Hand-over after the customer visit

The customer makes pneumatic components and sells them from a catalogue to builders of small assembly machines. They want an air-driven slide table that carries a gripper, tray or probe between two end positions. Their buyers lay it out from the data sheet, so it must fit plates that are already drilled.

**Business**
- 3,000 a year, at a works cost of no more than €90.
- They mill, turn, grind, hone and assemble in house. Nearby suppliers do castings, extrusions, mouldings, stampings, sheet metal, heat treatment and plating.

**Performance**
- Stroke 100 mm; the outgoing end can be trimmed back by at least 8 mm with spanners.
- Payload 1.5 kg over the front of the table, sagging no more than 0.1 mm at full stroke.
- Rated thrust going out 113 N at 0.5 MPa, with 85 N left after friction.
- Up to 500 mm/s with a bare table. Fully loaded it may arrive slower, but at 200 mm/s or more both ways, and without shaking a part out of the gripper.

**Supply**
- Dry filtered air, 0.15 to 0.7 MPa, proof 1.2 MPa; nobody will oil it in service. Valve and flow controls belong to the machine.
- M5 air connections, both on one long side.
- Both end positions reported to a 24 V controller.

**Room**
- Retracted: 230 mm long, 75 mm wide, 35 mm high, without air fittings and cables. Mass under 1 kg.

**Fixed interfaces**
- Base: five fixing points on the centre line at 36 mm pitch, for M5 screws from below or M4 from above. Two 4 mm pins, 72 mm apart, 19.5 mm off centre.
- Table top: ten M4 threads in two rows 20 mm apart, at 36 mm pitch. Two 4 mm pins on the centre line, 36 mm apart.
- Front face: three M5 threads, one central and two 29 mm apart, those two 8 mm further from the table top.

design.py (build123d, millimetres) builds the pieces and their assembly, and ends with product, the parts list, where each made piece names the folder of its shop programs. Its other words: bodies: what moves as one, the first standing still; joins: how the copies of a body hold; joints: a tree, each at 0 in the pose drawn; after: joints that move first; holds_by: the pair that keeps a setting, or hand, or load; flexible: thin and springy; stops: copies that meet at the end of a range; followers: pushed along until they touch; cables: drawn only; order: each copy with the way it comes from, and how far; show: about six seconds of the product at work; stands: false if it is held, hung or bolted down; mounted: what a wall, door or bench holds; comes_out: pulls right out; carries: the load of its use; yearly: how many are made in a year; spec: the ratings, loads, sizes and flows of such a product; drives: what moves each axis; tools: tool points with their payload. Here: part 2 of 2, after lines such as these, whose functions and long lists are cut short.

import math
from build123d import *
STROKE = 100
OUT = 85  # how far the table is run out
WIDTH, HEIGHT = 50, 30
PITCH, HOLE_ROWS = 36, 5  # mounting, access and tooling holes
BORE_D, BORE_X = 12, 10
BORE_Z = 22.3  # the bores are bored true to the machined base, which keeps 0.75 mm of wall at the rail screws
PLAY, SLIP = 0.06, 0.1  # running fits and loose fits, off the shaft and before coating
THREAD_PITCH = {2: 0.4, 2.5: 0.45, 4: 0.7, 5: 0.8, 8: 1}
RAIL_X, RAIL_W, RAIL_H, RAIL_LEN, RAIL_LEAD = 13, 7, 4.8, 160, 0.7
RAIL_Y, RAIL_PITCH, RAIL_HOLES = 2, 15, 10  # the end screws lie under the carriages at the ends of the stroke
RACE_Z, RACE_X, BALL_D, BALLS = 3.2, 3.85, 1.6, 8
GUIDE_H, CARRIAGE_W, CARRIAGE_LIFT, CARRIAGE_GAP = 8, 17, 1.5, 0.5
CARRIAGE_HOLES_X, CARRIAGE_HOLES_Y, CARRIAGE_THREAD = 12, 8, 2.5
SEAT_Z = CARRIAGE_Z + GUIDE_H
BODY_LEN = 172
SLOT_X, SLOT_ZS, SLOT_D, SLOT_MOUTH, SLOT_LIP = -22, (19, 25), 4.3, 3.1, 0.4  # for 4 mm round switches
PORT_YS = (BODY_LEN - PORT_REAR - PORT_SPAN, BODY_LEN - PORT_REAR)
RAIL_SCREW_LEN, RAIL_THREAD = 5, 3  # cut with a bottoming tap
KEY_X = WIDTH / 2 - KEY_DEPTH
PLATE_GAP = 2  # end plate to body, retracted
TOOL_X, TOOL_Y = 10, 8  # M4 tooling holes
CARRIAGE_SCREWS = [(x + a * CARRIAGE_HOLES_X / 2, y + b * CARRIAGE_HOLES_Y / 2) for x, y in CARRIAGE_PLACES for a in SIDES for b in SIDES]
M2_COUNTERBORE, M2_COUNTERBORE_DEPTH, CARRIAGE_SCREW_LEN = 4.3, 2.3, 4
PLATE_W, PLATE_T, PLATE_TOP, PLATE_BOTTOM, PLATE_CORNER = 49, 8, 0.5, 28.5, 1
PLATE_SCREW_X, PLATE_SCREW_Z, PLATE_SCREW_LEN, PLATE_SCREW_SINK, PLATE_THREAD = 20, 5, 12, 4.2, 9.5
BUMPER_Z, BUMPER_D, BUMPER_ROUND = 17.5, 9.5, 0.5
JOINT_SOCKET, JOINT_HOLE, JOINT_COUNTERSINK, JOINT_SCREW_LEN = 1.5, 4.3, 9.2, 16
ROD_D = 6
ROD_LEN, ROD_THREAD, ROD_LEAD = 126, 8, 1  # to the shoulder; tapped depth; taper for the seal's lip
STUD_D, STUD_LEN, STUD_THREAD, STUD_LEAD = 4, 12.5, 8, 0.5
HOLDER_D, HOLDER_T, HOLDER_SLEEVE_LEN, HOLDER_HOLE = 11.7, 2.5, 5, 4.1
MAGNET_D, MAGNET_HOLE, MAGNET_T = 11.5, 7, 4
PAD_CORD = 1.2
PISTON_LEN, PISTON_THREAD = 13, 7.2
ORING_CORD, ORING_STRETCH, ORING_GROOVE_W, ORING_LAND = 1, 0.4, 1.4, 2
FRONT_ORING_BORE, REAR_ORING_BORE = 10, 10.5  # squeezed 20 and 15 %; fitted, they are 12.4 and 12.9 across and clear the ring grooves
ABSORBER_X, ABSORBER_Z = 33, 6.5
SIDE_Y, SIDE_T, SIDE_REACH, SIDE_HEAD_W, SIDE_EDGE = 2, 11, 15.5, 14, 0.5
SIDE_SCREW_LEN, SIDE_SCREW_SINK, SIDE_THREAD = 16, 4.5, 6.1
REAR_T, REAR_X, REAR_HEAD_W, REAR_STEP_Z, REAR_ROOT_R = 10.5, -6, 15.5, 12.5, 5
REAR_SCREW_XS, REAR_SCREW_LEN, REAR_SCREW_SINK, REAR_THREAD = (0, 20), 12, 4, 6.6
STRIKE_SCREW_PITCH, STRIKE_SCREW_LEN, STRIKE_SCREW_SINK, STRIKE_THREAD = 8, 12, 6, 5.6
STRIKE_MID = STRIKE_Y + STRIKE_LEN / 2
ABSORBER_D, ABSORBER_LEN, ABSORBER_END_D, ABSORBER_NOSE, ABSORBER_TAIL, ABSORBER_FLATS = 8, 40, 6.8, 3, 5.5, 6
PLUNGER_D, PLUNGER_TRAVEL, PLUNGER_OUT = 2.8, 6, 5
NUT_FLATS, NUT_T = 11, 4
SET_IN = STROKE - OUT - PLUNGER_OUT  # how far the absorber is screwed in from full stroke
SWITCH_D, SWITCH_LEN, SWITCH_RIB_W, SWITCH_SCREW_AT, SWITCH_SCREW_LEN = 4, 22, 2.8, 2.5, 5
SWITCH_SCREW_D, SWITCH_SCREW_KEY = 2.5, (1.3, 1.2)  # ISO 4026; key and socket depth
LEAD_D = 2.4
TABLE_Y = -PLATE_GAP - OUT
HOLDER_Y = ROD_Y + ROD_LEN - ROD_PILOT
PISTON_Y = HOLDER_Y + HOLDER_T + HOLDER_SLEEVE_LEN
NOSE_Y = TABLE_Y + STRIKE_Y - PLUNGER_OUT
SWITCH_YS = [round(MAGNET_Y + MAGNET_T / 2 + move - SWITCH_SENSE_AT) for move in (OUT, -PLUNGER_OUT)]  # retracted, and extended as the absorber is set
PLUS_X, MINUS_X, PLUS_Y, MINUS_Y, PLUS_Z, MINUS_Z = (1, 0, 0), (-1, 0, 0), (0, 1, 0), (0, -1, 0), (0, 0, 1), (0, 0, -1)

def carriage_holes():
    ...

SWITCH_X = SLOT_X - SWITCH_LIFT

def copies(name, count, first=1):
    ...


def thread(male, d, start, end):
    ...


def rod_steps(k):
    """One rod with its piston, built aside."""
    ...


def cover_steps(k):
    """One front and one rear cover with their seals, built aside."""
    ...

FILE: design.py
def table_steps():
    return {"group": "table", "steps": [
        {"put": ["Table-1"]},
        *[{"put": [f"Carriage-{k}", *copies("Carriage cap", 2, 2 * k - 1), *copies("Scraper", 2, 2 * k - 1)], "from": PLUS_Z, "travel": 10} for k in range(1, 5)],
        # Carriages 3 and 4 are pressed against the datum shoulder and tightened; 1 and 2 stay snug until the table has run along the rails
        {"put": copies("Carriage screw", len(CARRIAGE_SCREWS)), "from": MINUS_Z, "travel": 10}]}


GUIDE = f"miniature ball linear guide MGN7C, light preload Z1, {RAIL_LEN} mm rail with two carriages"
ABSORBER = "hydraulic shock absorber M8x1, 6 mm stroke, with return spring"
ANODISED = "#c3c0b2 anodised aluminium"
CARRIAGE_PARTS = copies("Carriage", 4) + copies("Carriage cap", 8) + copies("Scraper", 8)
ROD_PARTS = [f"{name}-{k}" for k in (1, 2) for name in ("Piston rod", "Piston bumper", "Magnet holder", "Magnet", "Magnet pad", "Piston", "Piston seal", "Floating joint", "Joint screw")]
ABSORBER_AT = [ABSORBER_X, SIDE_Y, ABSORBER_Z]
PUSH_AREA = 2 * math.pi * BORE_D ** 2 / 4
PULL_AREA = PUSH_AREA - 2 * math.pi * ROD_D ** 2 / 4
WORKING_MPA, HIGHEST_MPA = 0.5, 0.7
# The bare table (0.35 kg) may arrive at the full 500 mm/s; with 1.5 kg on it, at 330 mm/s going out and 230 mm/s coming back.
ABSORBER_JOULES, BUMPER_JOULES = 0.1, 0.05
BUMPER_MPA = 25
BUMPER_RATE = BUMPER_MPA * math.pi * BUMPER_D ** 2 / 4 / PLATE_GAP
RETURN_BLOW = PULL_AREA * HIGHEST_MPA + math.sqrt((PULL_AREA * HIGHEST_MPA) ** 2 + 2 * BUMPER_RATE * BUMPER_JOULES * 1000)
TURN_PER_MM = 360 / THREAD_PITCH[ABSORBER_D]
BACKED_OUT, UNSCREWED = SET_IN * TURN_PER_MM, ABSORBER_LEN * TURN_PER_MM
NUT_LOOSE, NUT_OFF = 90, (SIDE_Y - NOSE_Y + ABSORBER_LEN) * TURN_PER_MM
SET_SCREW_THREAD = thread(False, SWITCH_SCREW_D, (-WIDTH / 2 - SWITCH_X + SLIP, SWITCH_SCREW_AT, 0), (SWITCH_D / 2, SWITCH_SCREW_AT, 0))

product = {
    "name": "Twin-rod air slide table, 12 mm bores, 100 mm stroke",
    "yearly": 3000,
    "pieces": {
        "Body": {"folder": "body", "material": "aluminium 6063-T6", "finish": ANODISED},
        "Table": {"folder": "table", "material": "aluminium 6063-T6", "finish": ANODISED},
        "End plate": {"folder": "end_plate", "material": "aluminium 6061-T6", "finish": ANODISED},
        "Side bracket": {"folder": "side_bracket", "material": "aluminium 6061-T6", "finish": ANODISED,
                         "threads": [thread(False, ABSORBER_D, (ABSORBER_X, 0, ABSORBER_Z), (ABSORBER_X, SIDE_T, ABSORBER_Z))]},
        "Rear bracket": {"folder": "rear_bracket", "material": "aluminium 6061-T6", "finish": ANODISED},
        "Strike block": {"folder": "strike_block", "material": "steel C45", "finish": "#7b7160 nickel"},
        "Floating joint": {"folder": "floating_joint", "material": "free-cutting steel 11SMnPb30", "finish": "#857c6e nickel"},
        "Piston rod": {"folder": "piston_rod", "material": "stainless steel 303", "finish": "polished stainless steel",
                       "threads": [thread(True, STUD_D, (0, 0, ROD_LEN + STUD_LEN), (0, 0, ROD_LEN + STUD_LEN - STUD_THREAD))]},
        "Piston": {"folder": "piston", "material": "brass C360", "finish": "brass", "threads": [thread(False, STUD_D, (0, 0, 0), (0, 0, PISTON_THREAD))]},
        "Magnet holder": {"folder": "magnet_holder", "material": "brass C360", "finish": "brass"},
        "Front cover": {"folder": "front_cover", "material": "aluminium 6061-T6", "finish": ANODISED},
        "Rear cover": {"folder": "rear_cover", "material": "brass C360", "finish": "brass"},
        "Plate bumper": {"folder": "plate_bumper", "material": "TPU", "finish": "#a8922e plastic"},
        "Piston bumper": {"folder": "piston_bumper", "material": "TPU", "finish": "#a8922e plastic"},
        "Rail": {"bought": GUIDE, "material": "steel", "finish": "steel", "grams": 35},
        "Carriage": {"bought": GUIDE, "material": "steel", "finish": "steel", "grams": 8,
                     "threads": [thread(False, 2, (x, y, GUIDE_H), (x, y, GUIDE_H - CARRIAGE_THREAD)) for x, y in carriage_holes()]},
        "Carriage cap": {"bought": GUIDE, "material": "acetal (POM)", "finish": "black plastic", "grams": 0.4},
        "Scraper": {"bought": GUIDE, "material": "rubber NBR", "finish": "black rubber", "grams": 0.1},
        "Piston seal": {"bought": "pneumatic piston seal 12 x 8 x 1.6, NBR", "material": "rubber NBR", "finish": "black rubber", "grams": 0.1},
        "Rod seal": {"bought": "pneumatic rod lip seal 6 x 9 x 2.2, NBR", "material": "rubber NBR", "finish": "black rubber", "grams": 0.1},
        "Cover O-ring": {"bought": f"ORING {FRONT_ORING_BORE}x{ORING_CORD}", "material": "rubber NBR"},
        "Rear O-ring": {"bought": f"ORING {REAR_ORING_BORE}x{ORING_CORD}", "material": "rubber NBR"},
        "Magnet pad": {"bought": f"ORING {MAGNET_HOLE}x{PAD_CORD}", "material": "rubber NBR"},
        "Magnet": {"bought": "neodymium ring magnet 11.5 x 7 x 4, nickel plated", "material": "neodymium", "finish": "nickel", "grams": 2},
        "Retaining ring": {"bought": "internal circlip DIN 472 13x1", "material": "spring steel", "finish": "steel", "grams": 0.4, "flexible": True},
        "Front ring": {"bought": "internal spiral retaining ring 13x1 without lugs, for the DIN 472 groove", "material": "spring steel", "finish": "steel", "grams": 0.4, "flexible": True},
        "Absorber": {"bought": ABSORBER, "material": "steel", "finish": "blackened steel", "grams": 10,
                     "threads": [thread(True, ABSORBER_D, (0, 0, ABSORBER_NOSE), (0, 0, ABSORBER_LEN - ABSORBER_TAIL))]},
        "Plunger": {"bought": ABSORBER, "material": "steel", "finish": "chrome", "grams": 1},
        "Lock nut": {"bought": "thin hexagon nut M8x1, 11 across flats", "material": "steel", "finish": "blackened steel", "grams": 1.7,
                     "threads": [thread(False, ABSORBER_D, (0, 0, 0), (0, 0, NUT_T))]},
        "Switch": {"bought": "magnetic cylinder sensor for a 4 mm round slot, two-wire, 24 V 50 mA, with 2 m lead and keyed M8 plug", "material": "PA6", "finish": "#b9b2a0 plastic", "grams": 1,
                   "threads": [SET_SCREW_THREAD]},
        "Switch screw": {"bought": f"ISO4026 M2.5x{SWITCH_SCREW_LEN}"},
        "Joint screw": {"bought": f"ISO10642 M4x{JOINT_SCREW_LEN}", "finish": "steel"},
        "Rail screw": {"bought": f"ISO4762 M2x{RAIL_SCREW_LEN}", "finish": "steel"},
        "Carriage screw": {"bought": f"ISO4762 M2x{CARRIAGE_SCREW_LEN}", "finish": "steel"},
        "Plate screw": {"bought": f"ISO4762 M4x{PLATE_SCREW_LEN}", "finish": "steel"},
        "Strike screw": {"bought": f"ISO4762 M4x{STRIKE_SCREW_LEN}", "finish": "steel"},
        "Side screw": {"bought": f"ISO4762 M4x{SIDE_SCREW_LEN}", "finish": "steel"},
        "Rear screw": {"bought": f"ISO4762 M4x{REAR_SCREW_LEN}", "finish": "steel"},
    },
    "bodies": {
        "body": ["Body-1"],
        # Each rod floats in its fork, 0.3 mm sideways and 0.1 mm endwise, and is free to turn; it counts as part of the table
        "table": ["Table-1", "End plate-1", "Plate bumper-1", "Strike block-1", *copies("Strike screw", 2), *copies("Plate screw", 2),
                  *copies("Carriage screw", len(CARRIAGE_SCREWS)), *CARRIAGE_PARTS, *ROD_PARTS],
        "absorber": ["Absorber-1"],
        "plunger": ["Plunger-1"],
        "lock nut": ["Lock nut-1"],
        "end switch": ["Switch-2", "Switch screw-2"],
    },
    "joins": [
        ["Plate bumper-1", "End plate-1", "snap"],
        *[[f"Piston bumper-{k}", f"Piston rod-{k}", "snap"] for k in (1, 2)],
        # Anaerobic thread locker, at 1 N m. The M2 (0.3 N m) and M4 (2.1 N m) cap screws have it too and are not listed
        *[[f"{name}-{k}", f"Piston rod-{k}", "glue"] for k in (1, 2) for name in ("Piston", "Joint screw")],
        *[[ring, "Body-1", "snap"] for ring in copies("Retaining ring", 2) + copies("Front ring", 2)],
    ],
    "joints": [
        # The table runs freely up to the absorber wherever that is set; only the last 10 mm wait for it to be backed out
        {"name": "stroke", "type": "slide", "on": "body", "moves": "table", "at": [0, TABLE_Y + STRIKE_MID, SEAT_Z - RACE_Z], "axis": MINUS_Y,
         "range": [-OUT, STROKE - OUT], "after": {"stroke setting": BACKED_OUT, "lock nut": -BACKED_OUT}},
        # The absorber stands at the inner end of its thread, which gives 90 mm; ten turns out give 100 mm, and it unscrews for changing.
        {"name": "stroke setting", "type": "screw", "on": "body", "moves": "absorber", "at": ABSORBER_AT, "axis": MINUS_Y, "pitch": THREAD_PITCH[ABSORBER_D],
         "range": [0, UNSCREWED], "comes_out": True, "after": {"lock nut": NUT_LOOSE}, "holds_by": ["Lock nut-1", "Side bracket-1"]},
        {"name": "lock nut", "type": "screw", "on": "absorber", "moves": "lock nut", "at": ABSORBER_AT, "axis": MINUS_Y, "pitch": THREAD_PITCH[ABSORBER_D],
         "range": [-BACKED_OUT, NUT_OFF], "comes_out": True, "after": {"stroke setting": BACKED_OUT}},
        {"name": "plunger", "type": "slide", "on": "absorber", "moves": "plunger", "at": [ABSORBER_X, NOSE_Y, ABSORBER_Z], "axis": MINUS_Y,
         "range": [PLUNGER_OUT - PLUNGER_TRAVEL, PLUNGER_OUT]},
        # Whenever the stroke is reset, the extended-end switch is slid along by as much and clamped again; its slot is open at both ends
        {"name": "switch setting", "type": "slide", "on": "body", "moves": "end switch", "at": [SWITCH_X, SWITCH_YS[1], SLOT_ZS[1]], "axis": MINUS_Y,
         "range": [0, SWITCH_YS[1] + SWITCH_LEN], "comes_out": True, "holds_by": ["Switch screw-2", "Body-1"]},
    ],
    "followers": [{"joint": "plunger", "between": ["Plunger-1", "Strike block-1"], "toward": -1}],
    "stops": [{"joint": "stroke", "at": -OUT, "between": ["Plate bumper-1", "Body-1"]},
              {"joint": "stroke", "at": STROKE - OUT, "between": ["Strike block-1", "Absorber-1"]}],
    # Full speed is for the bare table; a payload lowers it to what ABSORBER_JOULES and BUMPER_JOULES allow.
    # Both pistons drive. These are the thrusts out at 0.5 and 0.7 MPa, before friction; back, they are 85 and 119 N
    "drives": [{"joint": "stroke", "by": ["Body-1", "Piston-1"], "rated": round(PUSH_AREA * WORKING_MPA), "peak": round(PUSH_AREA * HIGHEST_MPA), "speed": 500, "brake": False}],
    # The reach is the stroke. The end plate takes tooling too, within the same payload.
    # Tooling screws enter the table by TOOL_DEPTH at most, at 2.1 N m: 2.6 kN, against about 6 kN that strip so much thread.
    "tools": [{"on": "Table-1", "at": [0, TABLE_Y + TOOL_Y + PITCH / 2, 0], "payload_kg": 1.5}],
    # Air: 0.15 to 0.7 MPa from the host's 5/2 valve, through meter-out controls; the rear port extends, the front port retracts.
    # The host's emergency stop vents that valve, and its guard covers the closing gaps. There is no motor, brake, encoder or board.
    # 24 V DC, 0.1 A, from the host's controller: Switch-1 (retracted) and Switch-2 (extended) each reach one input
    # by the switch's own two-core lead. It lies free in the slot and feeds through the open rear end when the switch is reset.
    "cables": [{"d": LEAD_D, "finish": "dark grey plastic", "through": [[holder, [SWITCH_X, y + SWITCH_LEN, z], PLUS_Y], ["body", [SWITCH_X, BODY_LEN, z], PLUS_Y]]}
               for holder, y, z in zip(("body", "end switch"), SWITCH_YS, SLOT_ZS)],
    "order": [
        {"put": ["Body-1"]},
        *cover_steps(1), *cover_steps(2), *rod_steps(1), *rod_steps(2),
        # Bores, rods, seals and guide get lithium soap grease, NLGI 2, for life; the air needs no oil.
        # The seals then drag 10 to 20 N, against the 25 N that pull back at 0.15 MPa.
        *[{"put": [f"@rod {k}"], "from": PLUS_Y, "travel": 260} for k in (1, 2)],
        *[{"put": [f"@front cover {k}"], "from": MINUS_Y, "travel": 115} for k in (1, 2)],
        {"put": copies("Front ring", 2), "from": MINUS_Y, "travel": 95},
        {"put": copies("Floating joint", 2), "from": MINUS_Y, "travel": 10},
        # A driver in the piston's slot, through the open rear end, holds the rod while its joint screw is tightened
        {"put": copies("Joint screw", 2), "from": MINUS_Y, "travel": 20},
        *[{"put": [f"@rear cover {k}"], "from": PLUS_Y, "travel": 20} for k in (1, 2)],
        {"put": copies("Retaining ring", 2), "from": PLUS_Y, "travel": 10},
        {"put": copies("Rail", 2), "from": MINUS_Z, "travel": 15},
        {"put": copies("Rail screw", 2 * RAIL_HOLES), "from": MINUS_Z, "travel": 12},
        {"group": "end plate", "steps": [{"put": ["End plate-1"]}, {"put": ["Plate bumper-1"], "from": PLUS_Y, "travel": 10}]},
        {"put": ["@end plate"], "from": MINUS_Z, "travel": 25},
        table_steps(),
        {"put": ["@table"], "from": PLUS_Y, "travel": 260},
        {"put": copies("Plate screw", 2), "from": MINUS_Y, "travel": 20},
        {"put": ["Strike block-1"], "from": PLUS_X, "travel": 10},
        {"put": copies("Strike screw", 2), "from": PLUS_X, "travel": 20},
        {"put": ["Side bracket-1"], "from": PLUS_X, "travel": 10},
        {"put": copies("Side screw", 2), "from": PLUS_X, "travel": 25},
        {"put": ["Rear bracket-1"], "from": PLUS_Y, "travel": 10},
        {"put": copies("Rear screw", 4), "from": PLUS_Y, "travel": 20},
        {"put": ["Absorber-1", "Plunger-1"], "from": MINUS_Y, "travel": 40},
        {"put": ["Lock nut-1"], "from": MINUS_Y, "travel": 15},
        {"put": copies("Switch", 2), "from": PLUS_Y, "travel": 155},
        {"put": copies("Switch screw", 2), "from": MINUS_X, "travel": 10},
    ],
    "show": [
        {"move": {"stroke": -OUT}, "seconds": 0.9},
        {"move": {"stroke": PLUNGER_OUT}, "seconds": 0.9},
        {"move": {"stroke": -OUT}, "seconds": 0.9},
        {"move": {"lock nut": NUT_LOOSE}, "seconds": 0.3},
        {"move": {"stroke setting": BACKED_OUT}, "seconds": 1},
        {"move": {"lock nut": -BACKED_OUT, "switch setting": SET_IN}, "seconds": 0.5},
        {"move": {"stroke": STROKE - OUT}, "seconds": 1},
        {"move": {"stroke": -OUT}, "seconds": 1},
    ],
    "carries": [{"on": ["Table-1"], "newtons": 15}],
    "stands": False,
    "mounted": ["Body-1"],
    "spec": {
        "grams": 800,
        "size": [OUT + PLATE_GAP + PLATE_T + BODY_LEN + REAR_T, WIDTH / 2 + KEY_X + SIDE_REACH, HEIGHT],
        "volts": 24,
        "mates": [["Body-1", "M5"], ["Table-1", "M4"], ["End plate-1", "M5"], ["Rear bracket-1", "M8x1"]],
        # Friction leaves three quarters of the thrust
        "work": [{"drive": "stroke", "by": "fluid", "out": "stroke", "travel": STROKE, "newtons": round(0.75 * PUSH_AREA * WORKING_MPA), "rated": round(PUSH_AREA * WORKING_MPA)}],
        # Proof pressure; full thrust; full thrust with the allowed blow, on the absorber and on the return bumper
        "loads": [{"in": "Body-1", "bar": 12}, {"joint": "stroke", "newtons": round(PUSH_AREA * HIGHEST_MPA)},
                  {"on": "Absorber-1", "newtons": round(PUSH_AREA * HIGHEST_MPA + 2 * ABSORBER_JOULES * 1000 / PLUNGER_TRAVEL), "way": MINUS_Y},
                  {"on": "Plate bumper-1", "newtons": round(RETURN_BLOW), "way": MINUS_Y}],
        # From each port to the far bore: behind the pistons to extend, before them to retract
        "flows": [{"of": "air", "bar": 10 * HIGHEST_MPA, "in": [WIDTH / 2 - 1, PORT_YS[1], BORE_Z], "out": [-BORE_X, PISTON_Y + 2 * PISTON_LEN, BORE_Z], "bore": 2},
                  {"of": "air", "bar": 10 * HIGHEST_MPA, "in": [WIDTH / 2 - 1, PORT_YS[0], BORE_Z], "out": [-BORE_X - (ROD_D + BORE_D) / 4, HOLDER_Y - 2 * HOLDER_T, BORE_Z], "bore": 1}],
    },
}
